Visit note: driverless floor scrubber-dryer

The customer is a specialist maker of cleaning machines that sells about 200 of these a year through regional dealers. The dealers' buyers clean malls and railway stations at night and can't find staff. They need a machine that wets, scrubs and dries hard floors by itself, then goes back to a dock to charge, fill and drain.

Needs:
- Scrubbed path at least 500 mm, dried in the same pass, also in bends; 2,000 m²/h while scrubbing
- At least 300 N of scrubbing force
- 45 L clean and 50 L dirty water
- 24 V, 1,500 W rated, 4 h running
- At most 1,300 mm long and 1,350 mm high; passes a 1,000 mm doorway
- At most 260 kg without water
- 5 % ramps with full tanks, and 5 mm lift sills
- At most 70 dB(A)
- Wet floors with detergent, glass shopfronts, people about, open escalators; IEC 63327

Dealers service on site. Scrubbing and drying wear parts must change without tools. Staff must be able to push a dead machine, and to fill and drain it by hand.

The dock exists, and the machine backs on to it. Seen from the machine's front, two sprung charging pins stand 92 mm right of centre, one 21 mm above and one 21 mm below a line 556 mm off the floor. They land up to 25 mm to either side. A floating water nozzle stands on that line, 100 mm left. Both sit on arms 300 mm long, with 80 mm free between them. The drain pan's middle is 250 mm left and about 100 mm ahead of the pin tips.

Works cost should stay under €11,000, for a dealer price near €22,000.

The maker cuts, bends, welds, machines, prints and coats in house. It buys castings, mouldings, formed and rotomoulded plastics, rubber, circuit boards and drives nearby.

---

Right and left are as seen from the front. Heights are from the floor, and fore-and-aft positions from the drive axle.

**1. What a night's work asks**
The brief allows 260 kg dry; I plan for 230 kg, or 325 kg with both tanks full. On a 5 % ramp that needs 325 × 9.81 × 0.05 = 159 N. Rolling at 2 % adds 64 N, the drying blades about 50 N and the turning brushes about 40 N, so the wheels must push some 315 N. At 1.2 m/s a 550 mm path covers 0.55 × 1.2 × 3,600 = 2,376 m²/h.

**2. Two driven wheels behind the brushes, one castor ahead**
A single driven and steered front wheel would be cheaper. If it carries a third of the weight, it grips with 0.3 × 1,063 = 319 N on a wet floor, too close to 315 N. Two driven wheels under the other two thirds grip with twice that, and steer by their speeds. Castors at the rear would stand where the drying bar swings.

Each side has a bought 24 V, 400 W servo gearmotor with a brake: 29 N m rated and 80 N m peak. On 200 mm wheels the pair gives 2 × 29 / 0.1 = 580 N. The wheel runs on its own stub axle in two 6007 bearings, so the gearbox carries torque only. The tyre's middle is 10 mm outside the outer bearing's middle, and the bearings are 22 mm apart. If the two wheels carried everything, 1,594 N each, the outer bearing would see 1,594 × 32 / 22 = 2.3 kN. A sideways skid at friction 0.5 adds 797 × 100 / 22 = 3.6 kN; the static rating is about 10 kN.

A full dirty tank can make the machine rear when it pulls away. Two rollers 165 mm behind the axle, 15 mm off the floor, catch it at 5°. At the foot of a 5 % ramp they drop only 8 mm.

**3. Two small discs instead of one large one**
Two 280 mm discs stand 270 mm apart across and 94 mm apart fore and aft. They scrub 550 mm, overlap by 10 mm and clear each other by 6 mm. Together they take 374 mm of length. One 500 mm disc, the least that the brief allows, would add 126 mm and leave only some 10 mm of the length limit. It would also pull the machine sideways; two counter-rotating discs largely cancel that.

**4. Scrubbing force from weight and springs**
The deck hangs on four parallel arms 180 mm long, so it stays level. It weighs 220 N. The actuator presses through two springs that add 108 N at the least, and 125 N at the working setting: 345 N. From there the deck can rise 20 mm against them over a sill. Half of 345 N at a mean bristle radius of 105 mm and friction 0.4 needs 7.2 N m; the 250 W brush motors give 10.5 N m. The actuator lifts the deck 70 mm. Of its 10 mm of travel downward, 3 mm load the springs and 7 mm follow bristle wear.

**5. A drying bar that trails**
A fixed bar would be simpler, but in bends it drags sideways and leaves water at one end. This one swings 30° each way on a post, and rolls 3° with the floor. An arm and a parallel link keep its pitch while it lifts 51 mm. About 75 N of its own weight presses the blades down; the lifting rope is slack in work. The rear blade is about 800 mm wide. Two star knobs hold the bar in open slots, so a snag pulls it off, at an estimated 1,250 N. Twelve thumb screws clamp the blades. Evenly spaced, two of the rear six would have only 15 mm of room before the bar's wheels, so they stand some 35 mm clear of them, where fingers reach.

**6. Battery low, water above**
The 42 kg pack, 25.6 V and 160 Ah, lies between the side plates just above the drive motors. The clean tank stands over the brushes and the dirty tank over the axle. Both are rotomoulded HDPE with 8 mm walls and stiffening grooves. The dirty tank's 190 × 175 mm mouth takes a hand and a hose.

**7. A flat-plate frame**
Side plates, tray and bulkhead are 6 mm S235, and the nose plate is 8 mm, laser cut and welded. The tray is bent too. Above them a 4 mm platform carries the tanks, with a cage of 25 × 25 × 3 mm tube for covers, handle and electronics. Four M8 bolts join the two. The deck plate is stainless, since it is always wet.

**8. A skin for 200 machines a year**
Seven large covers close the body. Injection tools at an assumed €60,000 each would add 7 × 60,000 / 600 = €700 to each of the first 600 machines, over 6 % of the cost aim. So the covers are vacuum formed in 3 mm ABS, then routed or drilled, and painted. This asks for draft, even walls and soft corners. The black face is formed polycarbonate, with two lit rings as eyes.

**9. Glass, people and escalators**
A 3D lidar on top sees all round. A planar scanner hangs in a gap between 142 and 210 mm high. Four twin sonars at the front and two at the rear find glass. A rubber sensing edge runs round the bumper. Only the driven wheels brake, and braking shifts load off them. I estimate that they hold back some 500 N on a wet floor, so a full machine needs 325 × 1.2² / (2 × 500) = 468 mm from 1.2 m/s, plus 240 mm for 0.2 s of reaction: 708 mm. Front drop sensors that dip 25° would see only some 500 mm ahead of the castor. So they dip 16° from 222 mm up, turned 12° outward, and meet the floor 222 / tan 16° × cos 12° = 757 mm ahead of their lenses, or 790 mm ahead of the castor. They stand far enough back for the beams to pass 9 mm under the front cover's edge. This is enough before stairs, but not before an escalator: its first steps run level for at least 0.8 m, so the castor would be on them before the sensors saw them fall. Near mapped drops the machine also slows to 0.8 m/s, which takes about 370 mm in all.

**10. Backing on to the dock**
Contacts, water coupling, camera, sonars and drop sensors share one rear plate. The copper pads are 70 mm wide, so a pin that lands 25 mm off still has 10 mm to spare. With the drying bar centred, the suction hose hangs on the centreline, between the dock's arms. The drain opens behind the left tyre, over the pan.

**11. Power, cables and hoses**
The pack feeds a 125 A fuse and a contactor through 25 mm² cores. The stop button drops the contactor, and the brakes close. A held button opens them from a buffer battery, so that a dead machine can be pushed. Clean water runs from its tank to the brushes along the right side, and dirty water drains on the left; cables climb the front electronics panel. Deck and drying bar get slack loops.

**Making**
- Laser cut, bent or welded where needed, powder coated: frame, brackets, arms
- Laser cut and rolled: bumper band, drying bar's walls and clamping bands
- Turned: hub housings, axles, brush drivers, lidar mount
- Sawn and drilled: posts, rails, swing head
- Printed: cover blocks and actuator guide; moulded: eye light guides
- Bought: motors, actuators, battery, castor, brushes, sensors, drives, valves

**Assembly and service**
1. Weld and coat the base frame; fit castor, swing post, hubs and wheels.
2. Build the deck on the bench and pin it in; fit the swing head and arm.
3. Fit pump, valves and low sensors.
4. Bolt on the upper frame with its tanks, then the lidar head and electronics.
5. Fit bumper, dock plate and covers.
6. Slide in the battery from behind, then hang on brushes and drying bar.

With its hatch off, plug drawn, two bolts out, and the drying bar's rope and suction hose undone, the battery comes out backward; the body's covers stay on. Brushes hold by magnets.

**Check against the brief**
The model that follows still lacks one change asked for here, a battery pack that holds more. It holds up the release, and so does the miss at escalators.
- Path: met, 550 mm. Area rate: met, 2,376 m²/h before overlap between lanes, which may reach 87 mm before the rate falls to 2,000 m²/h.
- Drying in bends: to be tested.
- Scrubbing force: met, 328 N with the springs at their least load, 345 N as set.
- Tanks: met, 45 and 50 L. At the pump's full 2 L/min the clean tank lasts 22 minutes, so the machine refills often.
- 24 V: met. 1,500 W: to be tested. Brushes, vacuum and about 100 W of small loads take 1,050 W, which leaves 450 W for travel and losses.
- 4 h: missed by estimate. 4,096 Wh allows 1,024 W on average, so brushes and vacuum must run below their ratings for much of the time. At a constant 1,500 W it would last 2.7 h. On the level, brushes at 7.2 N m and 200 rpm take 301 W, travel 154 N × 1.2 m/s = 185 W, vacuum and small loads 550 W: 1,036 W before losses. The pack must hold more, by how much the measured draw will tell; 30 kg are left under the mass limit, but only 6 mm between the pack and the drain hose above it. Whether denser cells give enough in the same case is to be checked.
- Length: met, about 1,165 mm with the bar fully swung. Height: met, 1,200 mm. Doorway: met, about 810 mm.
- Mass: met, 230 kg dry with the present pack; the new one is to be weighed.
- Ramp: force met, 580 N against 315 N; grip to be tested.
- Sills: the deck has the travel; the castor is to be tested.
- Noise: to be tested. The vacuum motor stands on rubber, and its exhaust is led down.
- Stopping before an escalator: missed if the map is wrong, as the drop sensors see its steps fall only when the castor is on them. The lidar and the tilted camera must know an escalator by its balustrades, without the map, and stop the machine in time; that is to be tested.
- Stopping before stairs: met by estimate. A wrong map would leave the machine at full speed, where it needs 708 mm on a wet floor; the front drop sensors see 790 mm ahead. The stop itself, and whether so flat a beam reads a wet floor, are to be tested. Glass, people, lasting wetness and IEC 63327: to be tested.
- Dock fit: met by position with the drying bar centred. Nothing centres the bar once it is lifted, and fully swung its hose would meet the dock's arms, so the machine must drive straight before it lifts the bar. Docking is to be tested.
- Tool-free wear parts: met. The brushes hold by magnets, the drying bar comes off by two knobs, and its blades by 12 thumb screws.
- Pushing a dead machine: the brakes open; the effort is to be tested, as the gearboxes turn along and the brushes may still be down.
- Hand filling and draining: met. The clean tank fills through its neck's 66 mm mouth, under the cap on the top cover, 1.1 m up. The hand drain hose runs straight up the rear cover, some 20 mm within the body's width. Looped out 70 mm past the left side, it could catch and drag someone along.
- Cost: not costed; the parts list must be priced against the €11,000 before release. Formed covers, flat-plate frame and bought drives serve it.

design.py (build123d, millimetres) builds the pieces and their assembly, and ends with product, the parts list, where each made piece names the folder of its shop programs. Its other words: bodies: what moves as one, the first standing still; joins: how the copies of a body hold; joints: a tree, each at 0 in the pose drawn; stops: copies that meet at the end of a range; loops: pins that close a linkage; couples: gears, screws, belts and cables; followers: pushed along until they touch; rolls: how it runs on the floor; springs: their two ends; cables: drawn only; order: each copy with the way it comes from, and how far; show: about six seconds of the product at work; along: threaded on before the wire is fixed; carries: the load of its use; yearly: how many are made in a year; spec: the ratings, loads, sizes and flows of such a product; drives: what moves each axis; tools: tool points with their payload. Part 1 of 5:

FILE: design.py
"""Autonomous twin-disc floor scrubber. z is up, the front faces -y, the drive axle lies at y = 0."""

import math
from bisect import bisect
from functools import cache
from itertools import accumulate

from build123d import *


SIDES = (-1, 1)
EX, EY, EZ = Vector(1, 0, 0), Vector(0, 1, 0), Vector(0, 0, 1)
FLIP = Rot(180, 0, 0)
CUT = Mode.SUBTRACT
UP = (Align.CENTER, Align.CENTER, Align.MIN)
CLEAR = {3: 3.4, 4: 4.5, 5: 5.5, 6: 6.6, 8: 9}  # clearance holes, ISO 273 medium

# ---- Skin
WALL, SEAM = 3, 2  # all formed covers, and the gap between them
FRONT_Y, HALF_W, REAR_HALF = -668, 325, 340  # the sides spread toward the rear
REAR_Y, FRONT_SEAM_Y, REAR_SEAM_Y = 240, -340, 130
FRONT_FULL, REAR_FULL, PLAN_DRAFT = 3.6, 3, 2.5  # fullness of the plan's corners (2 is an ellipse), and their draft
SHELL_Z, WAIST_Z, TUCK = 359, 394, 8  # the shell tucks in below its waist
LEAN_Z, TOP_Z, LEAN, NARROW = 450, 1116, 70, 48  # above LEAN_Z the front leans back and narrows
SHELL_TOP_Z, SIDE_TOP_Z, SIDE_Z = 1104, 1068, 125
TUMBLE_Z, TUMBLE = 990, 18  # above TUMBLE_Z the rear shoulders draw in
REAR_Z = 215
BEVEL_W, BEVEL_DEEP, BEVEL_GIRTH, BEVEL_R = 75, 15, 335, 210  # the bevel round the face
FACE_Z, FACE_FLAT, FACE_ARCS = 822, 130, ((120, 68), (260, 27))  # radius and angle of the cheeks
FACE_LAP, FACE_BOND, FACE_END_Y = 25, 0.2, -508
EYE_X, EYE_Z, EYE_OUT, EYE_IN, EYE_BRIDGE = 128, 985, 106, 74, 4
EYE_BACK_Y, EYE_RIM, EYE_SCREW_R, EYE_SCREWS, DRAFT = -570, 4, 29, (90, 210, 330), 1
EYE_LEDS, EYE_PLUG = 24, (0, -28)
EYE_ROOT_R, EYE_EDGE_R = 1.5, 1  # inside the trough half a wall; outside as much as the glue land allows
BROW_Z, BROW_W, BROW_H, BROW_DEEP = 1058, 160, 80, 11  # oval hollow of the tilted camera
BROW_OPENING, BROW_WINDOW, WINDOW_T = (96, 32, 6), (112, 42, 17), 2  # width, height and corner, for a view of 87 x 58 degrees
SLOT_Z, SLOT_W, SLOT_H = 785, 84, 16
LAND_W, LAND_H, LAND_DEEP = 128, 34, 3  # the flat round the slot
FACE_SONAR, BASE_SONAR, SONAR_W, SONAR_H = (157, 882), (192, 266), 70, 42  # x, z
SONAR_HOLE = 16.5
GAP_Z, BASE_Z, GAP_HALF = 142, 210, 290  # the low scanner's gap
RECESS_Z, RECESS_W, RECESS_H, RECESS_DEEP = 283, 120, 56, 25
DOCK_EYE_W, DOCK_EYE_H = 56, 30
PLUG_AT, PLUG_HOLE = (-265, 325), 8  # the bright dome on the base cover
LIDAR_Y, LIDAR_D, LIDAR_Z, HEIGHT = -485, 96, 1127, 1200
PLINTH_W, PLINTH_L = 228, 140
LID_TOP_Z, WELL_Z, WELL_Y, WELL_W, WELL_L = 1111, 1082, 42, 490, 264  # top cover and its well
SCREEN_X, SCREEN_Y, SCREEN_W, SCREEN_L = -70, -220, 250, 160
STOP_AT, KEY_AT, RESET_AT, BRAKE_AT, BUTTON_HOLE = (170, 20), (-170, 20), (198, 95), (-198, 95), 22.3  # 22 mm panel hole of IEC 60947
DIMPLE_D, COVER_HOLE, COVER_WASHER = 20, 9, (15, 1.2)  # side and rear covers float 2 each way on their M5 screws
SIDE_SCREW_Y = (-280, 90)
LOOP_D, LOOP_BEND = 32, 60  # the hand drain hose; it stays within the body's width
LOOP_Y, LOOP_TOP_Z, LOOP_HOLE, HOSE_END_Z = 255, 650, 42, 1010  # its plugged end stands 110 above the full tank's level
CLIP_X, CLIP_Z, CLIP_OUT = -280, (720, 950), 24
VENTS, VENT_Z, VENT_PITCH, VENT_W, VENT_H = 5, 700, 24, 110, 10

# ---- Bumper
BUMPER_Z, ARCH_Z, BUMPER_TOP_Z, BUMPER_T = 56, 82, 140, 3
BUMPER_FLAT, BUMPER_ARCS, BUMPER_LINK, BUMPER_SIDE = 40, ((700, 9), (200, 79)), 10, 70  # plan: outer radius and angle
ARCH_ANGLE = 25  # where the arch ends on the corner
EDGE_Z, EDGE_H, EDGE_OUT = 99, 26, 16  # the rubber sensing edge
BUMPER_MOUNTS = [(s * x, y) for s in SIDES for x, y in ((150, -615), (245, -545))]
EDGE_LEAD_X, WEB_W = 70, 24

# ---- Base frame
FRAME_X, PLATE_T, SHEET_T, BAR_T = 215, 6, 4, 8
OUTER_X = FRAME_X + PLATE_T
BULKHEAD_Y, BULKHEAD_HALF, FRAME_END_Y, FRAME_Z, ARCH_TOP_Z = -490, 296, 200, 440, 182
NOSE_Z = 124
TRAY_Z, TRAY_Y, TRAY_LIP = 170, (-86, 166), 56
TRAY_TOP_Z = TRAY_Z + PLATE_T
BEAM_W, LUG_W, LUG_H, LUG_GAP = 48, 32, 20, 21
LINER_X, LINER_Z = 280, 188  # the two screw heads in the gap
HATCH_HALF, HATCH_Z, HATCH_SCREW_Z = 258, (200, 428), (270, 413)
BATTERY, BATTERY_Y, SKID, SKID_X = (420, 216, 222), 32, 10, 170
BATTERY_BOLTS, PIN_D, PIN_Z = [(s * SKID_X, 153) for s in SIDES], 12, 208  # two bolts behind the pack, two pins in front
PACK_SOCKET, POLE_PITCH = (90, 154, 365), 26  # the mouth of its socket
BEAM_HALF, FRAME_BOLT_X, REAR_BEAM_Y, SIDE_WINDOWS = 280, 260, 176, ((-400, 312, 100, 176), (153, 360, 56, 70))
BRACKET_L, REAR_BRACKET_L, BRACKET_W, BRACKET_H, BRACKET_HOLE = 92, 62, 30, 36, 24
RIVET_NUT_D, RIVET_NUT_L = 7, 11  # M5, wherever sheet or tube is too thin to tap

WHEEL_D, WHEEL_W, TRACK = 200, 50, 530
HUB_PILOT, HUB_D, HUB_FLANGE, HUB_PCD, WHEEL_PCD, WHEEL_BOLTS = 70, 78, 120, 100, 58, 5  # the gearbox is piloted in the hub's housing itself
BEARING_D, BEARING_BORE, BEARING_W = 62, 35, 14  # ISO 15, 6007
BEARING_AT, HUB_L, AXLE_FLOOR, AXLE_FACE = (5, 27), 51, 48, 61  # from the side plate's outer face
MOTOR_SHAFT, AXLE_KEY_W, AXLE_KEY_DEEP, AXLE_KEY_L = 20, 6, 2.8, 45  # DIN 6885; 82 MPa on its flank at 80 N m
END_FLOAT, END_WASHER_T = 0.5, 3  # the axle has bearings of its own, so it floats endwise on the gearbox's shaft
CASTOR_Y, CASTOR_D, CASTOR_TRAIL, CASTOR_W = -560, 100, 30, 62
CASTOR_BOLTS = [(s * 46, t * 38) for s in SIDES for t in SIDES]
KEEL_Z, TIP_Y, TIP_CLEAR = 30, 165, 15  # the side plates' lower edge; two anti-tip rollers on them touch at 5 degrees

# ---- Deck
BRUSH_D, BRUSH_X, SHROUD_D, SHROUD_Z, SKIRT_FLARE = 280, 135, 282, 40, 14
DECK_Y, STAGGER, WAIST_R, DECK_Z, DECK_T = -280, 47, 80, 85, 6
BRUSHES = [(s * BRUSH_X, s * STAGGER) for s in SIDES]
BRUSH_H, BRUSH_SHAFT, GEARBOX_PCD, DRIVE_PIN_R, DRIVER_H = 56, 16, 72, 46, 26
KEY_W, KEY_DEEP = 5, 2.3  # DIN 6885
NOZZLES = [(-75, -107), (135, -38)]
SHROUD_SCREWS = [(s * x, s * y) for s in SIDES for x, y in ((135, 150), (235, 75), (70, -28))]
ARM_L, ARM_W, ARM_X, LIFT, PIVOT_Z, PIVOT_PITCH = 180, 28, 196.5, 70, 165, 90
ARM_SLOPE = math.degrees(math.asin(LIFT / 2 / ARM_L))
PIVOT_Y = DECK_Y + ARM_L * math.cos(math.radians(ARM_SLOPE))
TOWER_X, TOWER_T, TOWER_W, TOWER_FOOT, TOWER_BOLTS = 195, 5, 70, 38, [(27, -20), (27, 20)]
BUFFER_D, BUFFER_H = 25, 15
# The deck weighs 220 N; two springs of 2.7 N/mm add 108 N as drawn, and 125 N for the rated 345 N when the actuator has gone 3 further.
SPRING_D, SPRING_WIRE, SPRING_COILS, SPRING_FREE, SPRING_L, SPRING_SPOTS = 19, 2, 11, 75, 55, [(0, -42), (0, 42)]
SHOE_Z, LUG_TIP = DECK_Z + DECK_T + SPRING_L, 12
LIFT_PIN_Z, SHOE_PIN_Z = FRAME_Z - BAR_T - LUG_H, SHOE_Z - LUG_H
FLOAT, WEAR = SPRING_L - LUG_H - LUG_TIP, 10  # the deck rides up over a sill, and follows worn bristles down
DECK_ACTUATOR, SQUEEGEE_ACTUATOR, ROD_NECK = LIFT_PIN_Z - SHOE_PIN_Z - LIFT, 155, 30  # pin to pin at the inner end switch, and the bare rod there

# ---- Squeegee
SQUEEGEE_W, BAR_Z, ROLLER_D, ROLLER_W, ROLLER_POST = 810, 58, 56, 19.6, 22
SWING_Y, SWING, HINGE_Y, HINGE_Z, RAISE, ROPE_Y = 72, 30, 115, 92, 20, 188
TRAIL_L, LINK_Z = 150, 130  # arm and link are parallel, so the whole bar sinks alike; the link's length sets its pitch
HEAD_W, HEAD_Y, HEAD_Z, POST_D, POST_PCD = 60, (-20, 60), (80, 156), 20, 46
CARRIER_Y, BLOCK_L, ROLL_Z, ROLL = 300, 57, 108, 3  # the bar rolls about y, and follows the floor
ROLL_D, ROLL_THREAD, ROLL_BUSH_D = 16, 12, 18  # the roll pivot outlasts the knobs' breakaway
ROPE_TRAVEL = round((ROPE_Y - HINGE_Y) * math.sin(math.radians(RAISE)), 1)
REAR_WALL, FRONT_WALL = (372, 620, 40), (322, 850, 27)  # y and radius of the convex face, half angle; the ends close
BLADE_SET, WHEEL_SET = 4, 3  # in travel the bar sinks on its wheels, and the blades bend 30 to 45 degrees; the wheels' setting each way
BAR_WALL_T, BAR_WALL_Z, BLADE_T, BAND_T, BAND_Z = 5, 22, 4, 1.5, (26, 52)
BAND_SCREWS = {REAR_WALL: (9, 27, 38), FRONT_WALL: (5, 15, 25)}  # angles each way; the rear ones leave room for fingers beside the wheels
SPIGOT_Y, SPIGOT_D, SPIGOT_H, KNOB_X, TRAIL_T = 345, 38, 50, 70, 5  # for 38 mm suction hose
ROLLER_AT, GUIDE_AT = ((SQUEEGEE_W - ROLLER_D) / 2, 180), (240, 372)
HANGER_WASHER_T = 1.6  # the washer bridges the hanger's slot under the pivot's shoulder
KNOB_Y, BAR_TOP_Z = 340, BAR_Z + SHEET_T
STOP_D, STOP_H, STOP_AT_HEAD = 25, 24, 45
ROPE_PIN_Z, ROPE_HOLE = 662, 14  # the actuator hangs above the platform, out of the battery's way
GUIDE_Z, GUIDE_SCREW_X, TUBE_D, ROD_D = 548, 23, 33, 20  # the actuators' tube and rod

# ---- Upper frame and tanks
FLOOR_Z = FRAME_Z + SHEET_T
TUBE, TUBE_T, TUBE_R, POST_X, POST_Y, RAIL_Z = 25, 3, 4, 227.5, (-442.5, 182.5), 1079
PLATFORM_HALF, PLATFORM_SCREW_Z, LOW_SCREW_Z = 320, 416, 215
HIGH_SCREW_Z = RAIL_Z - TUBE - BRACKET_HOLE
SIDE_SEATS = [(y, z, x) for y, top in zip(SIDE_SCREW_Y, (290, 319)) for z, x in ((LOW_SCREW_Z, OUTER_X + BRACKET_L), (PLATFORM_SCREW_Z, PLATFORM_HALF), (HIGH_SCREW_Z, top))]
REAR_SEAT_Y, REAR_SEATS = 224, [(s * 180, z) for s in SIDES for z in (FLOOR_Z + BRACKET_HOLE, HIGH_SCREW_Z)]
HANDLE_Z, HANDLE_D, HANDLE_OUT, HANDLE_R, SLEEVE_D = 1000, 20, 125, 45, 14
RIB_Z, RIB_DEEP, RIB_TRIM = (590, 720, 850), 28, 2  # ribs from post to post back the side panels
TANK_W, TANK_WALL, TANK_R, GROOVE = 420, 8, 22, (56, 10)
CLEAN_TANK, DIRTY_TANK = (-445, -154, 920, (600, 760)), (-144, 160, 1000, (570, 700, 830))  # front, back, top, grooves
DOME_HALF, DOME_Z, MOUTH_Y, MOUTH = 145, 1066, 35, (190, 175, 20)  # the recovery tank's air space, and its mouth for hand and hose
LID_KNOB_R, GASKET_T, LID_T, LID_LAP, LID_Z = 110, 5, 10, (30, 17), DOME_Z + 3.5  # the knobs squeeze the foam gasket by 30 %
FILLER_AT, FILLER_D, FILLER_MOUTH, FILLER_Z, FILLER_GASKET_T = (134, -235), 100, 66, 1104.5, 5  # the top cover's gasket seals on the clean tank's neck
TANK_INSERT_D, RIDGE_Y = 12, -360
TANK_BOLTS = {tank: [(s * 170, y) for s in SIDES for y in (tank[0] + 36, tank[1] - 36)] for tank in (CLEAN_TANK, DIRTY_TANK)}
VACUUM_Z, VACUUM_Y, VACUUM_PCD, SUCTION_Y = 1000, DIRTY_TANK[0] - 50, 110, 270
# Recovery tank: full at 900; both cages' slots lie between 920 and 975; the ball shuts at about 950; the vacuum port's lip is at 985.
LEVEL_Y, LEVEL_Z = (-300, -360, 70), (482, 875, 900)  # clean tank empty, clean tank full, recovery tank full
CAGE_DEEP, CAGE_SLOTS = 90, (-80, -25)  # from the ports' axis
OUTLET_AT, DRAIN_AT, SUMP_Z = (150, -228), (-110, 70), 420  # both tanks empty through their floors
FILL_AT, BREATHER_AT, OVERFLOW_AT, OUTFALL_Z = (-172, -192), (-140, -300), (-255, -325), 188
DRAIN_OUTFALL = (150, 134)  # y and z: behind the left tyre, over the dock's drain pan
HEAD_PLATE_Y, HEAD_BOLTS = -535, [(s * POST_X, y) for s in SIDES for y in (-410, -245)]
HEAD_TOP_Z = RAIL_Z + SHEET_T
CAP_SCREWS, LID_POSTS = [(s * 170, y) for s in SIDES for y in (-500, -375)], [(s * 180, -320) for s in SIDES]
WELL_SCREWS = [(s * POST_X, y) for s in SIDES for y in (-40, 130)]
LIDAR_PCD, CAMERA_TILT, CAMERA_SCREWS = 72, 25, 45
PLUMB_OUT, DRAIN_OUT, BRANCH_OUT, EXHAUST_AT = 34, 29, 74, (-258, -196)  # hoses' distance from the side plates
GROMMET_HOLE, GROMMET_LIP, DRAIN_HOLE, EXHAUST_HOLE = 22, 2, 40, 52
FITTINGS = {  # side, y, z, and the two screws
    "Pump": (1, -25, 280, ((0, 40), (0, -40))),
    "Filter": (1, 152, 190, ((-36, 4), (36, 4))),  # bowl and tap hang free below the rear cover
    "Water valve": (1, -185, 280, ((-16, -32), (16, -32))),
    "Drain valve": (-1, DRAIN_AT[1], 350, ((-42, -22), (42, -22))),
}
FITTINGS["Speaker"] = (-1, *FITTINGS["Pump"][1:])  # on the pump's holes in the other plate; it sounds through the open underside
BRANCH_X, BRANCH_Z = -OUTER_X - BRANCH_OUT, FITTINGS["Drain valve"][2]

# ---- Dock plate, fast to the rear posts: contacts, water, and the sensors that watch the way back
DOCK_Y, DOCK_HALF, DOCK_EDGES, DOCK_SCREW_Z, DOCK_OPENING = 224, 205, (492, 680), (510, 660), (364, 172)
DOCK_Z, CHARGE_X, FILL_X = 556, 92, -100
CHARGE_BLOCK, BLOCK_SCREW_X, SUNK_HEAD = (120, 84, 16), 50, 11.2  # ISO 10642 M5
CONTACT, CONTACT_PITCH, CONTACT_SCREW_X = (70, 30, 15), 42, 28  # wide pads for the dock's sprung pins, which may land 25 to either side
REAR_EYE_X, REAR_SONAR_X, REAR_SENSOR_Z, REAR_DROP = -66, 140, 635, (168, 590)

# ---- Electronics
PANEL_T, PANEL_Z, EAR = 5, (470, 1050), 7
PANEL_Y = POST_Y[0] - TUBE / 2 - PANEL_T
PANEL_SCREWS = [(s * POST_X, z) for s in SIDES for z in (482, 790, 1004)]
UNITS = {  # x, z, width, height, depth, sockets of the lower and the upper row
    "Traction drive": (-120, 565, 190, 130, 50, ("left right", "inhibit brakes bus minus plus")),
    "Cleaning drive": (120, 565, 190, 130, 50, ("left right deck squeegee", "link vacuum bus plus minus")),
    "Safety relay": (-150, 690, 150, 76, 50, ("drop3 inhibit drop1 drop2 drop4 edge", "supply reset stop status coil")),
    "Contactor": (0, 690, 84, 60, 55, ("traction cleaning", "coil in")),
    "Fuse box": (145, 690, 150, 76, 45, ("traction- battery+ battery- cleaning-", "converter main charge+ charge-")),
    "Brake release": (-188, 780, 66, 50, 45, ("brakes supply", "button")),
    "Converter": (-95, 780, 110, 50, 35, ("brakes relay in", "key computer board")),
    "Charge relay": (125, 780, 120, 50, 45, ("out+ out-", "control dock+ dock-")),
    "Computer": (-130, 905, 190, 150, 55, ("rear scanner dock supply level battery", "speaker charge board screen brow lidar")),
}
BOARD_AT, BOARD_W, BOARD_H, BOARD_T, BOARD_LIFT = (130, 905), 170, 110, 1.6, 10
BOARD_HOLES = [(s * 79, t * 49) for s in SIDES for t in SIDES]
BOARD_PLUGS = {name: (17 * (k % 9 - 4), 34 if k >= 9 else -34) for k, name in enumerate(
    "supply drives relay drain pump valve sonar5 sonar6 sonar4 computer eye1 eye2 sonar1 sonar2 level1 level2 sonar3 level3".split())}
SHELF_T, SHELF_SCREWS, SCANNER_Y, SCANNER_PCD, CONDUIT_AT = 2, (-185, -70, 70, 185), -590, 28, (130, -585)
DROP_AT, DROP_YAW, DROP_DIP, DROP_SLOT, DROP_SCREW = (190, -560), 12, 16, 60, (14, -13)  # the beams meet the floor 790 ahead of the castor
REAR_DROP_DIP, REAR_DROP_SLOT = 35, 30  # the rear pair looks over the squeegee
SHELL_BLOCKS, BASE_BLOCKS = ((284, 420), (260, 900)), (280, (245, 330))  # x, z of their screws
LEVEL_CAMERA_Y, DOCK_EYE_Y, BROW_CAMERA = -602, -611, (-556, 1068)  # backs of the cameras
DOCK_EYE_Z, CAMERA_DROP, SHELF_SCREW_Z, CONE_Z = RECESS_Z + 6, 22, 230, 183
CABLE_WAYS, PANEL_WAY_Z, SCREEN_WAY = (100, 390, 150, 64), 985, (-100, -480)  # the bulkhead's windows, and ways through panel and head plate


# ---- Features and places that many pieces share
def pointing(at, way, x=None):
    """A place whose z points along way."""
    return Plane(at, x_dir=x, z_dir=way).location


def upright(spots, z=0):
    return [Pos(x, y, z) for x, y in spots]


def hanging(spots, z=0):
    return [Pos(x, y, z) * FLIP for x, y in spots]


def each(places, others):
    return [place * other for place in places for other in others]


def circle_of(d, count, start=45):
    return [(d / 2 * math.cos(a), d / 2 * math.sin(a)) for k in range(count) for a in [math.radians(start + 360 * k / count)]]


def pair(x, y=0):
    return [(s * x, y) for s in SIDES]


def rod(d, low, high, places=(Location(),), mode=Mode.ADD):
    """A cylinder between two heights, at each place."""
    with Locations(*[place * Pos(0, 0, min(low, high)) for place in places]):
        Cylinder(d / 2, abs(high - low), align=UP, mode=mode)


def bore(d, low, high, places=(Location(),)):
    rod(d, low, high, places, CUT)


def slab(width, depth, low, high, radius=0, at=(0, 0), mode=Mode.ADD):
    """A block between two heights, with its upright edges rounded."""
    with BuildSketch(Plane.XY.offset(low), mode=Mode.PRIVATE) as plan:
        with Locations(at):
            RectangleRounded(width, depth, radius) if radius else Rectangle(width, depth)
    extrude(plan.sketch, amount=high - low, dir=EZ, mode=mode)


def circles(d, spots, mode=CUT):
    with Locations(*spots):
        Circle(d / 2, mode=mode)


def outline(*corners, radius=0):
    with BuildSketch(mode=Mode.PRIVATE) as face:
        with BuildLine():
            Polyline(*corners, close=True)
        make_face()
        if radius:
            fillet(face.vertices(), radius)
    return face.sketch


def mirrored(*corners):
    """The corners of a right half, followed by those of the left."""
    return [*corners, *[(-x, y) for x, y in corners[::-1]]]


def half_section(*corners):
    """The section of a round piece, by radius and height."""
    return Plane.XZ * outline(*corners)


def strip(thickness, *corners):
    """The section of a bent sheet, from the corners of its middle line; the inside radius is 1.25 thicknesses."""
    with BuildSketch(mode=Mode.PRIVATE) as section:
        with BuildLine():
            FilletPolyline(*corners, radius=1.75 * thickness)
        trace(line_width=thickness)
    return section.sketch


def rims(builder, *wanted):
    """The round edges about z with the given diameters and heights."""
    return [e for e in builder.edges().filter_by(GeomType.CIRCLE) for d, z in wanted if abs(2 * e.radius - d) < 0.01 and (e.arc_center - (0, 0, z)).length < 0.01]


def piped(corners, radius, d, bore_d):
    """A tube along a line with rounded corners."""
    with BuildPart(mode=Mode.PRIVATE) as tube:
        with BuildLine() as line:
            FilletPolyline(*corners, radius=radius)
        with BuildSketch(Plane(corners[0], z_dir=Vector(corners[1]) - Vector(corners[0]))):
            Circle(d / 2)
            if bore_d:
                Circle(bore_d / 2, mode=CUT)
        sweep(path=line.line)
    return tube.part


# ---- The skin's surface
def leaning(z):
    return (max(z - LEAN_Z, 0) / (TOP_Z - LEAN_Z)) ** 2


def tucked(z):
    return TUCK * min(max((WAIST_Z - z) / (WAIST_Z - SHELL_Z), 0), 1)


def tumbled(z):
    return TUMBLE * (max(z - TUMBLE_Z, 0) / (SIDE_TOP_Z - TUMBLE_Z)) ** 2


def corner(half, y0, y1, full):
    """A quarter of the plan, from the middle line at y1 round to the seam at y0."""
    points = []
    for k in range(241):
        turn = math.radians(k * 90 / 240)
        reach = (math.sin(turn) ** full + abs(math.cos(turn)) ** full) ** (-1 / full)
        depth = (y1 - y0) * reach * math.cos(turn)
        points.append(Vector((half - abs(depth) * math.tan(math.radians(PLAN_DRAFT))) * reach * math.sin(turn), y0 + depth))
    return points


def girth(points):
    return [0, *accumulate((b - a).length for a, b in zip(points, points[1:]))]


def inward(points, depths, hand=1):
    """Each point of a plan line moved in by its depth; a line that starts on the middle keeps its ends on the middle and the seam."""
    moved = []
    for k, (point, depth) in enumerate(zip(points, depths)):
        way = (points[min(k + 1, len(points) - 1)] - points[max(k - 1, 0)]).normalized()
        normal = Vector(0, hand) if k == 0 and abs(point.X) < 1e-6 else Vector(-1, 0) if k == len(points) - 1 else Vector(-way.Y, way.X) * hand
        moved.append(point + normal * depth)
    return moved


def spaced(points, count):
    run = girth(points)
    spots = [(bisect(run, s := run[-1] * k / count) - 1, s) for k in range(1, count)]
    return [points[0], *(points[i] + (points[i + 1] - points[i]) * ((s - run[i]) / (run[i + 1] - run[i])) for i, s in spots), points[-1]]


def bevel(around, z):
    """How far the bevel round the face sets the front back, at a distance round the girth."""
    across, below = around - (BEVEL_GIRTH - BEVEL_R), FACE_Z + BEVEL_R - z
    outside = math.hypot(max(across, 0), max(below, 0)) - BEVEL_R
    knee = lambda v: (v + math.hypot(v, 8)) / 2
    return BEVEL_DEEP * (knee(BEVEL_W - outside) - knee(-outside)) / BEVEL_W


@cache
def front_points(z):
    points = corner(HALF_W - NARROW * leaning(z), FRONT_SEAM_Y, FRONT_Y + LEAN * leaning(z), FRONT_FULL)
    return spaced(inward(points, [tucked(z) + bevel(around, z) for around in girth(points)]), 20)


def plan_line(half, z):
    """A spline from the -x seam to the +x seam through the points of its +x half."""
    points = [(-p.X, p.Y, z) for p in half[:0:-1]] + [(p.X, p.Y, z) for p in half]
    return Edge.make_spline(points, parameters=list(range(len(points))))


@cache
def front_line(z, inset):
    return plan_line(inward(front_points(z), [inset] * 21), z)


@cache
def rear_points(z):
    return spaced(inward(corner(REAR_HALF - tumbled(z), REAR_SEAM_Y, REAR_Y, REAR_FULL), [tucked(z)] * 241, -1), 20)


def rear_line(z, inset):
    return plan_line(inward(rear_points(z), [inset] * 21, -1), z)


def side_x(y, z):
    forward = (REAR_SEAM_Y - y) / (REAR_SEAM_Y - FRONT_SEAM_Y)
    return REAR_HALF - (REAR_HALF - HALF_W) * forward - tucked(z) - NARROW * leaning(z) * forward**2 - tumbled(z) * (1 - forward)


def side_line(z, inset, hand=1, past=-SEAM):
    ys = [FRONT_SEAM_Y - past + (REAR_SEAM_Y - FRONT_SEAM_Y + 2 * past) * k / 4 for k in range(5)]
    return Edge.make_spline([(hand * (side_x(y, z) - inset), y, z) for y in ys], parameters=list(range(5)))


def between(a, b):
    """The face between two lines that run the same way."""
    return Face(Wire([a, Edge.make_line(a @ 1, b @ 1), b, Edge.make_line(b @ 0, a @ 0)]))


def within(line, back):
    """The face between a line and its chord, carried on by the vector back."""
    a, b = line @ 0, line @ 1
    return Face(Wire([line, *Wire.make_polygon([b, b + Vector(back), a + Vector(back), a], close=False).edges()]))


def levels(low, high, step):
    count = round((high - low) / step)
    return [low + (high - low) * k / count for k in range(count + 1)]


def front_levels(low, high):
    """The front's rows that cover two heights; all its lofts share them."""
    step = (SHELL_TOP_Z - WAIST_Z) / 36
    return [WAIST_Z + k * step for k in range(40) if low - step + 0.01 < WAIST_Z + k * step < high + step - 0.01]


@cache
def front_body(inset, low, high):
    """All that lies behind the front's surface between two heights."""
    with BuildPart() as body:
        loft([within(front_line(z, inset), (0, 20)) for z in front_levels(low, high)])
    return body.part


def point_at(line, x):
    low, high = 0, 1
    for _ in range(24):
        middle = (low + high) / 2
        low, high = (middle, high) if line.position_at(middle, PositionMode.PARAMETER).X < x else (low, middle)
    return line.position_at(low, PositionMode.PARAMETER)


@cache
def on_front(x, z, inset=0):
    """A plane on the front's surface: its x is level, its z points out."""
    line = front_line(z, inset)
    along = point_at(line, x + 4) - point_at(line, x - 4)
    rise = point_at(front_line(z + 4, inset), x) - point_at(front_line(z - 4, inset), x)
    return Plane(point_at(line, x), x_dir=along, z_dir=along.cross(rise))


def on_rear(x, z):
    """A plane on the rear cover's upright wall: its y points up, its z out."""
    line = rear_line(z, 0)
    along = point_at(line, x + 4) - point_at(line, x - 4)
    return Plane(point_at(line, x), x_dir=-along, z_dir=EZ.cross(along))


def facing(y, x=0, z=0):
    """An upright plane that looks forward."""
    return Plane((x, y, z), x_dir=(1, 0, 0), z_dir=(0, -1, 0))


def dish(floor, width, height, radius, slope, rise, grow=0):
    """A formed hollow, rising from its floor at a slope off the floor's normal; grown by a wall, it is the hump behind it."""
    more = grow * math.tan(math.radians(45 - slope / 2))
    with BuildPart() as hollow:
        with BuildSketch(floor.offset(-grow)):
            RectangleRounded(width + 2 * more, height + 2 * more, radius + more)
        extrude(amount=rise + grow, taper=-slope)
    return hollow.part


def face_outline(less=0):
    """The face as seen from the front, drawn in by less."""
    with BuildSketch(mode=Mode.PRIVATE) as outline:
        with BuildLine():
            edge = Line((0, FACE_Z + less), (FACE_FLAT, FACE_Z + less))
            for radius, angle in FACE_ARCS:
                edge = JernArc(edge @ 1, edge % 1, radius - less, angle)
            top = edge @ 1 + (edge % 1) * 105
            Polyline(edge @ 1, top, (0, top.Y), (0, FACE_Z + less))
        make_face()
        mirror(about=Plane.YZ)
    return outline.sketch


def eye_arcs(less=0):
    """The two lit arcs of an eye, about its middle."""
    with BuildSketch(mode=Mode.PRIVATE) as arcs:
        Circle(EYE_OUT / 2 - less)
        Circle(EYE_IN / 2 + less, mode=CUT)
        Rectangle(EYE_OUT + 10, EYE_BRIDGE + 2 * less, mode=CUT)
        fillet(arcs.vertices(), 3.5 - less)
    return arcs.sketch


# ---- Covers: vacuum formed, then routed
SLOT_LAND = (LAND_W, LAND_H, 10, 62, 6)
FACE_OUT, FACE_IN = -FACE_BOND - WALL, -FACE_BOND


def slot_floor():
    return on_front(0, SLOT_Z).offset(-LAND_DEEP)


def shell_openings():
    with BuildSketch(mode=Mode.PRIVATE) as openings:
        add(face_outline(FACE_LAP))
        with Locations((0, SLOT_Z)):
            SlotOverall(SLOT_W, SLOT_H)
    return openings.sketch


def make_front_shell():
    with BuildPart() as shell:
        loft([between(front_line(z, 0), front_line(z, WALL)) for z in front_levels(WAIST_Z, SHELL_TOP_Z)], clean=False)
        add(dish(slot_floor(), *SLOT_LAND, WALL) & front_body(WALL / 2, SLOT_Z - 60, SLOT_Z + 60), clean=False)
        add(dish(slot_floor(), *SLOT_LAND), mode=CUT, clean=False)
        extrude(facing(FRONT_SEAM_Y) * shell_openings(), amount=400, dir=(0, -1, 0), mode=CUT, clean=False)
        loft([between(front_line(z, 0), front_line(z, WALL)) for z in (SHELL_Z, WAIST_Z)], clean=False)
    return shell.part


def brow_floor():
    return on_front(0, BROW_Z, FACE_OUT).offset(-BROW_DEEP)


def brow(grow=0):
    """The oval hollow over the eyes."""
    with BuildPart() as hollow:
        for lift, less, slope in ((0, 12, 34), (BROW_DEEP / 2, 5, 41), (BROW_DEEP + 1, -1.5, 48)):
            with BuildSketch(brow_floor().offset(lift - (grow * math.cos(math.radians(slope)) if lift else grow))):
                more = grow * math.sin(math.radians(slope if lift else slope / 2)) - less
                Ellipse(BROW_W / 2 + more, BROW_H / 2 + more)
        loft()
    return hollow.part


def face_sonars():
    return [on_front(s * FACE_SONAR[0], FACE_SONAR[1], FACE_OUT) for s in SIDES]


def face_openings():
    with BuildSketch(mode=Mode.PRIVATE) as openings:
        with Locations(*[(s * EYE_X, EYE_Z) for s in SIDES]):
            add(eye_arcs())
        with Locations((0, round(brow_floor().origin.Z))):
            RectangleRounded(*BROW_OPENING)
    return openings.sketch


def make_face_panel():
    with BuildPart() as face:
        loft([between(front_line(z, FACE_OUT), front_line(z, FACE_IN)) for z in front_levels(FACE_Z - 40, SHELL_TOP_Z)], clean=False)
        extrude(facing(FACE_END_Y) * face_outline(), amount=400, dir=(0, -1, 0), mode=Mode.INTERSECT, clean=False)
        add(brow(WALL) & front_body(FACE_IN - WALL / 2, BROW_Z - 80, SHELL_TOP_Z), clean=False)
        add(brow(), mode=CUT, clean=False)
        extrude(facing(FRONT_SEAM_Y) * face_openings(), amount=400, dir=(0, -1, 0), mode=CUT, clean=False)
        with Locations(*face_sonars()):
            Cylinder(SONAR_HOLE / 2, 20, mode=CUT)
    return face.part


def eye_body(hand):
    """A light guide before it is cored out: two arcs stand in the face's slots, on a ring with three screw bosses."""
    back = facing(EYE_BACK_Y, hand * EYE_X, EYE_Z)
    with BuildPart() as arcs:
        extrude(back.offset(12) * eye_arcs(0.2), amount=50, dir=back.z_dir, taper=DRAFT * 0.6)
        add(front_body(FACE_OUT - 0.5, EYE_Z - 100, SHELL_TOP_Z), mode=Mode.INTERSECT)
    with BuildPart() as ring:
        add(eye_trough(hand, EYE_RIM, FACE_IN + FACE_BOND, EYE_EDGE_R))
        add(arcs.part)
        with Locations(back):
            with PolarLocations(EYE_SCREW_R, len(EYE_SCREWS), EYE_SCREWS[0]):
                Cone(5, 4.8, 11, align=UP)
    return ring.part


def eye_trough(hand, rim, inset, radius):
    """A drafted ring, wider than the arcs by a rim, from the eye's back to an inset behind the front's surface, where its edges are rounded."""
    less = 60 * math.tan(math.radians(DRAFT))
    with BuildPart() as ring:
        with Locations(facing(EYE_BACK_Y, hand * EYE_X, EYE_Z)):
            Cone(EYE_OUT / 2 + rim, EYE_OUT / 2 + rim - less, 60, align=UP)
            Cone(EYE_IN / 2 - rim, EYE_IN / 2 - rim + less, 60, align=UP, mode=CUT)
        add(front_body(inset, EYE_Z - 100, SHELL_TOP_Z), mode=Mode.INTERSECT)
        fillet(ring.faces().sort_by(Axis.Y)[0].edges(), radius)
    return ring.part


def eye_hollows(hand):
    """The trough behind the arcs, which mixes the light of the LEDs, and the screws' pilot holes."""
    with BuildPart() as hollows:
        add(eye_trough(hand, 1, 1.5, EYE_ROOT_R))
        with Locations(facing(EYE_BACK_Y, hand * EYE_X, EYE_Z)):
            with PolarLocations(EYE_SCREW_R, len(EYE_SCREWS), EYE_SCREWS[0]):
                Cylinder(1.15, 9, align=UP)
    return hollows.part


def eye_ring(hand):
    with BuildPart() as ring:
        add(eye_body(hand))
        add(eye_hollows(hand), mode=CUT)
    return ring.part


def make_left_eye():
    return eye_ring(-1)


def make_right_eye():
    return eye_ring(1)


def window(width, height, radius):
    with BuildPart() as pane:
        slab(width, height, 0, WINDOW_T, radius)
    return pane.part


def make_slot_window():
    return window(SLOT_W + 24, SLOT_H + 12, 6)


def make_brow_window():
    return window(*BROW_WINDOW)


def make_recess_window():
    return window(RECESS_W - 8, RECESS_H - 8, 6)


def side_floors(hand):
    return [Plane((hand * (x + WALL), y, z), x_dir=(0, 1, 0), z_dir=(hand, 0, 0)) for y, z, x in SIDE_SEATS]


def dimple(floor, grow=0):
    """The cone in which a cover screw's head lies."""
    slope = math.radians(45)
    with BuildPart() as cone:
        with Locations(floor.offset(-grow)):
            low = DIMPLE_D / 2 + grow * math.tan((math.pi / 2 - slope) / 2)
            Cone(low, low + 23 * math.tan(slope), 23, align=UP)
    return cone.part


def side_rows(low=SIDE_Z, high=SIDE_TOP_Z):
    return (low, SHELL_Z), (SHELL_Z, WAIST_Z), (WAIST_Z, LEAN_Z), levels(LEAN_Z, TUMBLE_Z, 135), levels(TUMBLE_Z, high, 26)


def side_body(inset, hand, past=0):
    with BuildPart() as body:
        for heights in side_rows(SIDE_Z - past, SIDE_TOP_Z + past):
            loft([Face(Wire([line := side_line(z, inset, hand, past), *Wire.make_polygon([line @ 1, (hand * 255, (line @ 1).Y, z), (hand * 255, (line @ 0).Y, z), line @ 0], close=False).edges()])) for z in heights])
    return body.part


def side_panel(hand):
    humps = (Part() + [dimple(floor, WALL) for floor in side_floors(hand)]) & side_body(WALL / 2, hand)
    with BuildPart() as panel:
        for heights in side_rows():
            loft([between(side_line(z, 0, hand), side_line(z, WALL, hand)) for z in heights])
        add(humps)
        add([dimple(floor) for floor in side_floors(hand)], mode=CUT)
        with Locations(*side_floors(hand)):
            Cylinder(COVER_HOLE / 2, 10, mode=CUT)
    return panel.part


def make_left_panel():
    return side_panel(-1)


def make_right_panel():
    return side_panel(1)


def rear_floors():
    return [Plane((x, REAR_SEAT_Y + WALL, z), x_dir=(1, 0, 0), z_dir=(0, 1, 0)) for x, z in REAR_SEATS]


def clip_seats():
    return [on_rear(CLIP_X, z) for z in CLIP_Z]


def rear_rows(past=0):
    return (REAR_Z - past, SHELL_Z), (SHELL_Z, WAIST_Z), (WAIST_Z, TUMBLE_Z), levels(TUMBLE_Z, SIDE_TOP_Z + past, 26)


def rear_body(inset, past=0):
    with BuildPart() as body:
        for heights in rear_rows(past):
            loft([within(rear_line(z, inset), (0, -20)) for z in heights])
    return body.part


def rear_openings():
    """In x and z: the suction elbow, the handle, the vents, the dock plate, the drain hose and the battery's hatch."""
    with BuildSketch(mode=Mode.PRIVATE) as openings:
        with Locations((0, VACUUM_Z - 30)):
            SlotOverall(132, 64, rotation=90)
        with Locations(*[(s * POST_X, HANDLE_Z) for s in SIDES]):
            Circle(HANDLE_D / 2 + 1)
        with Locations(*[(s * 105, VENT_Z + k * VENT_PITCH) for s in SIDES for k in range(VENTS)]):
            SlotOverall(VENT_W, VENT_H)
        with Locations((0, sum(DOCK_EDGES) / 2)):
            RectangleRounded(*DOCK_OPENING, 11)
        with Locations((BRANCH_X, BRANCH_Z)):
            Circle(LOOP_HOLE / 2)
        with Locations((0, (TRAY_TOP_Z + HATCH_Z[1] + 4) / 2)):
            RectangleRounded(2 * HATCH_HALF + 8, HATCH_Z[1] + 4 - TRAY_TOP_Z, 11)
    return openings.sketch


def make_rear_cover():
    humps = (Part() + [dimple(floor, WALL) for floor in rear_floors()]) & rear_body(WALL / 2)
    with BuildPart() as cover:
        for heights in rear_rows():
            loft([between(rear_line(z, 0), rear_line(z, WALL)) for z in heights])
        add(humps)
        add([dimple(floor) for floor in rear_floors()], mode=CUT)
        with Locations(*rear_floors()):
            Cylinder(COVER_HOLE / 2, 10, mode=CUT)
        with Locations(*clip_seats()):
            Cylinder(CLEAR[5] / 2, 10, mode=CUT)
        extrude(facing(REAR_SEAM_Y) * rear_openings(), amount=200, dir=(0, 1, 0), mode=CUT)
    return cover.part


def recess_floor():
    return facing(FRONT_Y + TUCK + RECESS_DEEP, 0, RECESS_Z)


@cache
def base_body(inset, past=0):
    """The base cover's outside, or with an inset its inside."""
    with BuildPart() as body:
        extrude(within(front_line(GAP_Z - past, inset), (0, 20)), amount=SHELL_Z - SEAM - GAP_Z + 2 * past, dir=(0, 0, 1))
        add(dish(recess_floor(), RECESS_W, RECESS_H, 9, 9, RECESS_DEEP + 2, inset), mode=CUT)
        fillet(body.faces().sort_by(Axis.Y).filter_by(Plane.XZ)[0].edges(), 2 + inset)
        fillet(next(w for face in body.faces() for w in face.inner_wires()).edges(), 4.5 - inset)
    return body.part


def base_openings():
    with BuildSketch(mode=Mode.PRIVATE) as openings:
        with Locations((0, BASE_Z - 45)):
            RectangleRounded(2 * GAP_HALF, 90, 11)
        with Locations((0, DOCK_EYE_Z)):
            RectangleRounded(DOCK_EYE_W + 2, DOCK_EYE_H + 2, 6)
    return openings.sketch


def base_sonars():
    return [on_front(s * BASE_SONAR[0], BASE_SONAR[1]) for s in SIDES]


def make_base_cover():
    with BuildPart() as cover:
        add(base_body(0))
        add(base_body(WALL, 5), mode=CUT)
        split(bisect_by=facing(FRONT_SEAM_Y))
        extrude(facing(FRONT_SEAM_Y) * base_openings(), amount=400, dir=(0, -1, 0), mode=CUT)
        with Locations(*base_sonars()):
            Cylinder(SONAR_HOLE / 2, 20, mode=CUT)
        with Locations(on_front(*PLUG_AT)):
            Cylinder(PLUG_HOLE / 2, 20, mode=CUT)
    return cover.part


def shoulder(low, top, out, inset):
    """Rows (z, set in by) of a lid's rounded edge, from its rim at low to its flat top, which begins out from the rim."""
    rise = top - low
    return [(low + (rise - inset) * math.sin(math.radians(a)), inset + (out - inset) * (1 - math.cos(math.radians(a)))) for a in (0, 20, 40, 60, 90)]


def level_with(builder, z):
    return min(builder.faces().filter_by(Plane.XY), key=lambda face: abs(face.center().Z - z))


def cap_body(inset, past=0):
    """The head cap's outside, or with an inset its inside; past carries it on below the rim."""
    line = lambda z, more: Pos(0, 0, z - SHELL_TOP_Z) * front_line(SHELL_TOP_Z, FACE_OUT + more)
    rows = shoulder(SHELL_TOP_Z + 1, TOP_Z, 9, inset)
    with BuildPart() as body:
        loft([within(line(z, more), (0, 20)) for z, more in [(rows[0][0] - past - 1, inset - 0.1 * (past + 1)), *rows]], ruled=True)
        plinth_top = Plane((0, LIDAR_Y, LIDAR_Z), x_dir=(1, 0, 0), z_dir=(0, 0, -1))
        add(dish(plinth_top, PLINTH_W, PLINTH_L, 30, 20, LIDAR_Z - TOP_Z + inset + 1, -inset))
        fillet(level_with(body, LIDAR_Z - inset).outer_wire().edges(), 5 - inset)
        fillet(level_with(body, TOP_Z - inset).inner_wires()[0].edges(), 2 + inset)
    return body.part


def make_head_cap():
    with BuildPart() as cap:
        add(cap_body(0))
        add(cap_body(WALL), mode=CUT)
        with Locations((0, FRONT_SEAM_Y, SHELL_TOP_Z + 1)):
            Box(800, 400, 50, align=(Align.CENTER, Align.MAX, Align.MIN), mode=Mode.INTERSECT)
        with BuildSketch(Plane.XY.offset(SHELL_TOP_Z)):
            with Locations((0, LIDAR_Y)):
                Circle(LIDAR_D / 2 + 2)
            with Locations(*CAP_SCREWS):
                Circle(CLEAR[5] / 2)
        extrude(amount=40, mode=CUT)
    return cap.part


def lid_body(inset, past=0):
    """The top cover's outside, or with an inset its inside."""
    def plan(z, more):
        at = Pos(0, 0, z - SIDE_TOP_Z)
        ys = [FRONT_SEAM_Y - 20 + (REAR_SEAM_Y - FRONT_SEAM_Y + 20) * k / 4 for k in range(5)]
        sides = [Edge.make_spline([(s * (side_x(y, SIDE_TOP_Z) - more), y, SIDE_TOP_Z) for y in ys], parameters=list(range(5))) for s in SIDES]
        return at * Face(Wire([sides[0], rear_line(SIDE_TOP_Z, more), sides[1], Edge.make_line(sides[1] @ 0, sides[0] @ 0)]))

    rows = shoulder(LID_TOP_Z - 36, LID_TOP_Z, 32, inset)
    low = SIDE_TOP_Z + SEAM - past - 1
    with BuildPart() as body:
        loft([plan(z, more + 1.5) for z, more in [(low, inset - 0.07 * (rows[0][0] - low)), *rows]], ruled=True)
        add(dish(Plane.XY.offset(WELL_Z).moved(Location((0, WELL_Y))), WELL_W, WELL_L, 45, 20, LID_TOP_Z - WELL_Z + 1, inset), mode=CUT)
        fillet(level_with(body, WELL_Z - inset).outer_wire().edges(), 3 + inset)
        fillet(level_with(body, LID_TOP_Z - inset).inner_wires()[0].edges(), 7 - inset)
    return body.part


def lid_outline(more=0):
    """The recovery tank's lid, grown by more."""
    with BuildSketch(mode=Mode.PRIVATE) as plan:
        RectangleRounded(MOUTH[0] + 2 * (LID_LAP[0] + more), MOUTH[1] + 2 * (LID_LAP[1] + more), 30 + more)
    return plan.sketch


def lid_openings():
    with BuildSketch(mode=Mode.PRIVATE) as openings:
        with Locations((SCREEN_X, SCREEN_Y)):
            RectangleRounded(SCREEN_W + 1, SCREEN_L + 1, 6)
        with Locations((0, MOUTH_Y)):
            add(lid_outline(4))
        with Locations(FILLER_AT):
            Circle(FILLER_MOUTH / 2 + 2)
        with Locations(STOP_AT, KEY_AT, RESET_AT, BRAKE_AT):
            Circle(BUTTON_HOLE / 2)
    return openings.sketch


SCREEN_SCREWS = [(SCREEN_X + s * (SCREEN_W / 2 + 9), SCREEN_Y + t * (SCREEN_L / 2 - 15)) for s in SIDES for t in SIDES]


def make_top_cover():
    with BuildPart() as cover:
        add(lid_body(0))
        add(lid_body(WALL), mode=CUT)
        with Locations((0, FRONT_SEAM_Y + SEAM, SIDE_TOP_Z + SEAM)):
            Box(800, 700, 60, align=(Align.CENTER, Align.MIN, Align.MIN), mode=Mode.INTERSECT)
        with BuildSketch(Plane.XY.offset(SIDE_TOP_Z)):
            add(lid_openings())
            with Locations(*WELL_SCREWS, *LID_POSTS):
                Circle(CLEAR[5] / 2)
            with Locations(*SCREEN_SCREWS):
                Circle(CLEAR[4] / 2)
        extrude(amount=60, mode=CUT)
    return cover.part


def cover_block(x, z, back_y, skin):
    """A block bonded into a cover, with the hole of an M5 insert; its back lies on the frame."""
    with BuildPart() as block:
        with Locations((x + math.copysign(10, x), back_y, z)):
            Box(40, 24, 36, align=(Align.CENTER, Align.MAX, Align.CENTER))
        add(skin, mode=Mode.INTERSECT)
        with Locations(facing(back_y, x, z)):
            Cylinder(3, 12, align=UP, mode=CUT)
    return block.part


def make_waist_block():
    return cover_block(*SHELL_BLOCKS[0], BULKHEAD_Y, front_body(WALL + FACE_BOND, WAIST_Z, LEAN_Z + 20))


def make_base_block():
    return cover_block(BASE_BLOCKS[0], BASE_BLOCKS[1][0], BULKHEAD_Y, extrude(within(front_line(GAP_Z, WALL + FACE_BOND), (0, 20)), amount=200, dir=(0, 0, 1)))


def cheek_block(hand):
    x, z = SHELL_BLOCKS[1]
    return cover_block(hand * x, z, PANEL_Y, front_body(WALL + FACE_BOND, z - 60, z + 60))


def make_left_cheek_block():
    return cheek_block(-1)


def make_right_cheek_block():
    return cheek_block(1)


# ---- Where every copy stands. A screw's, nut's or bush's z points the way that it comes from.
def lugs(pin, axis, out):
    """Two lugs round a pin; out points from their feet to the pin."""
    return [pointing(pin - out * LUG_H + axis * along, axis, out.cross(axis)) for along in (-LUG_GAP / 2 - SHEET_T, LUG_GAP / 2)]


def seat(at, out, leg):
    """A panel bracket whose short leg points along leg."""
    return pointing(at, out, leg.cross(out))


def on_panel(x, z, out=0):
    return facing(PANEL_Y - out, x, z).location


def on_dock(x, z=DOCK_Z, out=0):
    return pointing((x, DOCK_Y + out, z), EY, -EX)


def on_tank(y, z):
    return pointing((TANK_W / 2, y, z), EX, EY)


def turned_over(z):
    """The left copy is the right one, turned over about a height."""
    return [Pos(0, 0, 2 * z) * Rot(0, 180, 0), Location()]


def band_screws(wall, r, outward):
    """Places round a squeegee wall's centre, at radius r."""
    return [Rot(0, 0, s * angle) * pointing((0, r, sum(BAND_Z) / 2), EY * outward) for angle in BAND_SCREWS[wall] for s in SIDES]


HERE = [Location()]
HUBS = [pointing((s * OUTER_X, 0, WHEEL_D / 2), EX * s, EY) for s in SIDES]
CASTOR = Pos(0, CASTOR_Y)
DECK = Pos(0, DECK_Y)
DISCS = [DECK * place for place in upright(BRUSHES)]
DECK_TOP_Z, DRIVER_Z = DECK_Z + DECK_T, BRUSH_H + DRIVER_H
TOWERS = [DECK * Rot(0, 0, 90 - 90 * s) * Pos(TOWER_X, 0, DECK_TOP_Z) for s in SIDES]
ARM_PINS = [(s, PIVOT_Z + k * PIVOT_PITCH) for s in SIDES for k in (0, 1)]  # side, and height at the deck
DECK_PINS = [pointing((s * TOWER_X, DECK_Y, z), EX * s) for s, z in ARM_PINS]
FRAME_PINS = [pointing((s * FRAME_X, PIVOT_Y, z + LIFT / 2), -EX * s) for s, z in ARM_PINS]
CLEVISES = [(Vector(0, DECK_Y, LIFT_PIN_Z), EX, -EZ), (Vector(0, ROPE_Y, ROPE_PIN_Z), EY, -EZ), (Vector(0, DECK_Y, SHOE_PIN_Z), EX, -EZ)]
ACTUATORS = [pointing(CLEVISES[0][0], -EZ, EY), pointing(CLEVISES[1][0], -EZ, -EX)]
ROPE_Z = ROPE_PIN_Z - SQUEEGEE_ACTUATOR - ROPE_TRAVEL
SWIVEL = Pos(0, SWING_Y)
STOPS = [(SWIVEL * Rot(0, 0, -s * SWING) * Pos(s * (HEAD_W + STOP_D) / 2, STOP_AT_HEAD)).position for s in SIDES]
HINGE_PINS, BLOCK_PINS = ([pointing((s * HEAD_W / 2, y, HINGE_Z), EX * s) for s in SIDES] for y in (HINGE_Y, HINGE_Y + TRAIL_L))
LINK_PINS = [pointing((HEAD_W / 2, y, LINK_Z), EX, EY) for y in (HINGE_Y, HINGE_Y + TRAIL_L)]
ROLL_PIN, BLOCK_BACK_Y = pointing((0, CARRIER_Y, ROLL_Z), -EY), CARRIER_Y - 1.5
TIP_PINS = [pointing((s * FRAME_X, TIP_Y, ROLLER_D / 2 + TIP_CLEAR), -EX * s) for s in SIDES]
REAR_ARC, FRONT_ARC = (Pos(0, y - r) for y, r, _ in (REAR_WALL, FRONT_WALL))
GUIDE_SEATS = [pointing((s * (GUIDE_AT[0] - 10), GUIDE_AT[1], ROLLER_D / 2 + BLADE_SET), EX * s, EY * s) for s in SIDES]
GUIDE_PINS = each(GUIDE_SEATS, [Pos(0, 0, HANGER_WASHER_T)])
ROLLER_PINS = upright(pair(*ROLLER_AT), BAR_TOP_Z + ROLLER_POST)
PLUMBED = {name: pointing((s * OUTER_X, y, z), EX * s, EY * s) for name, (s, y, z, _) in FITTINGS.items()}

VACUUM = pointing((0, VACUUM_Y - BUFFER_H, VACUUM_Z), EY, -EX)
VACUUM_FEET = [VACUUM * place for place in upright(circle_of(VACUUM_PCD, 3, 90))]
TANK_FEET = [spot for tank in (CLEAN_TANK, DIRTY_TANK) for spot in TANK_BOLTS[tank]]
LID_KNOBS = pair(LID_KNOB_R, MOUTH_Y)
CAMERAS = [facing(LEVEL_CAMERA_Y, 0, SLOT_Z).location, facing(BROW_CAMERA[0], 0, BROW_CAMERA[1]).location * Rot(CAMERA_TILT, 0, 0), facing(DOCK_EYE_Y, 0, DOCK_EYE_Z).location]
ARM_FEET_Z = [SLOT_Z - CAMERA_DROP, BROW_CAMERA[1] - CAMERA_DROP]
REAR_CAMERA = on_dock(REAR_EYE_X, REAR_SENSOR_Z)
SONARS = [plane.location for plane in face_sonars() + base_sonars()] + [on_dock(s * REAR_SONAR_X, REAR_SENSOR_Z) for s in SIDES]
DROPS = [Pos(s * DROP_AT[0], DROP_AT[1], BASE_Z + SHELF_T) * Rot(0, 0, 180 + s * DROP_YAW) for s in SIDES] + [on_dock(s * REAR_DROP[0], REAR_DROP[1], -SHEET_T) * FLIP for s in SIDES]
CONTACTS = [on_dock(CHARGE_X, DOCK_Z + s * CONTACT_PITCH / 2, CHARGE_BLOCK[2]) for s in SIDES]
CLIPS = [plane.location for plane in clip_seats()]
RISER = (CLIPS[0] * Pos(0, 0, CLIP_OUT)).position
RIBS = dict(zip(("Low rib", "Middle rib", "High rib"), RIB_Z))
EYES = [facing(EYE_BACK_Y + BOARD_T, s * EYE_X, EYE_Z).location for s in SIDES]
BOARD = on_panel(*BOARD_AT, BOARD_LIFT)
BLOCK_SEATS = [facing(y, s * x, z).location * FLIP for x, z, y in ((*SHELL_BLOCKS[0], BULKHEAD_Y), *[(BASE_BLOCKS[0], z, BULKHEAD_Y) for z in BASE_BLOCKS[1]], (*SHELL_BLOCKS[1], PANEL_Y)) for s in SIDES]
BUTTONS = upright([STOP_AT, KEY_AT, RESET_AT, BRAKE_AT], WELL_Z)
HIGH_SEATS = [seat((s * x, y, z), EX * s, -EZ) for y, z, x in SIDE_SEATS if z == HIGH_SCREW_Z for s in SIDES]
HATCH_SEATS = [seat((s * (OUTER_X + BRACKET_HOLE), FRAME_END_Y, z), EY, EX * s) for z in HATCH_SCREW_Z for s in SIDES]
DOCK_SEATS = [seat((s * (POST_X - TUBE / 2 - BRACKET_HOLE), DOCK_Y - SHEET_T, z), EY, -EX * s) for z in DOCK_SCREW_Z for s in SIDES]
SPRINGS = each([DECK], upright(SPRING_SPOTS, DECK_TOP_Z))

AT = {
    # base frame
    "Side plate": [Pos(-OUTER_X, 0), Pos(FRAME_X, 0)],
    "Cross beam": [Pos(0, DECK_Y, FRAME_Z - BAR_T)],
    "Rear beam": [Pos(0, REAR_BEAM_Y, FRAME_Z - BAR_T)],
    "Lug": [place for clevis in CLEVISES for place in lugs(*clevis)],
    "Long bracket": [seat((s * x, y, z), EX * s, EZ) for y, z, x in SIDE_SEATS if z == LOW_SCREW_Z for s in SIDES] + HIGH_SEATS[2:],
    "Short bracket": HIGH_SEATS[:2] + [seat((x, REAR_SEAT_Y, z), EY, EZ if z < HIGH_SCREW_Z else -EZ) for x, z in REAR_SEATS] + HATCH_SEATS + DOCK_SEATS,
    "Hatch screw": each(HATCH_SEATS, [Pos(0, 0, WALL)]),
    "Liner screw": [facing(BULKHEAD_Y - 1.5, s * LINER_X, LINER_Z).location for s in SIDES],
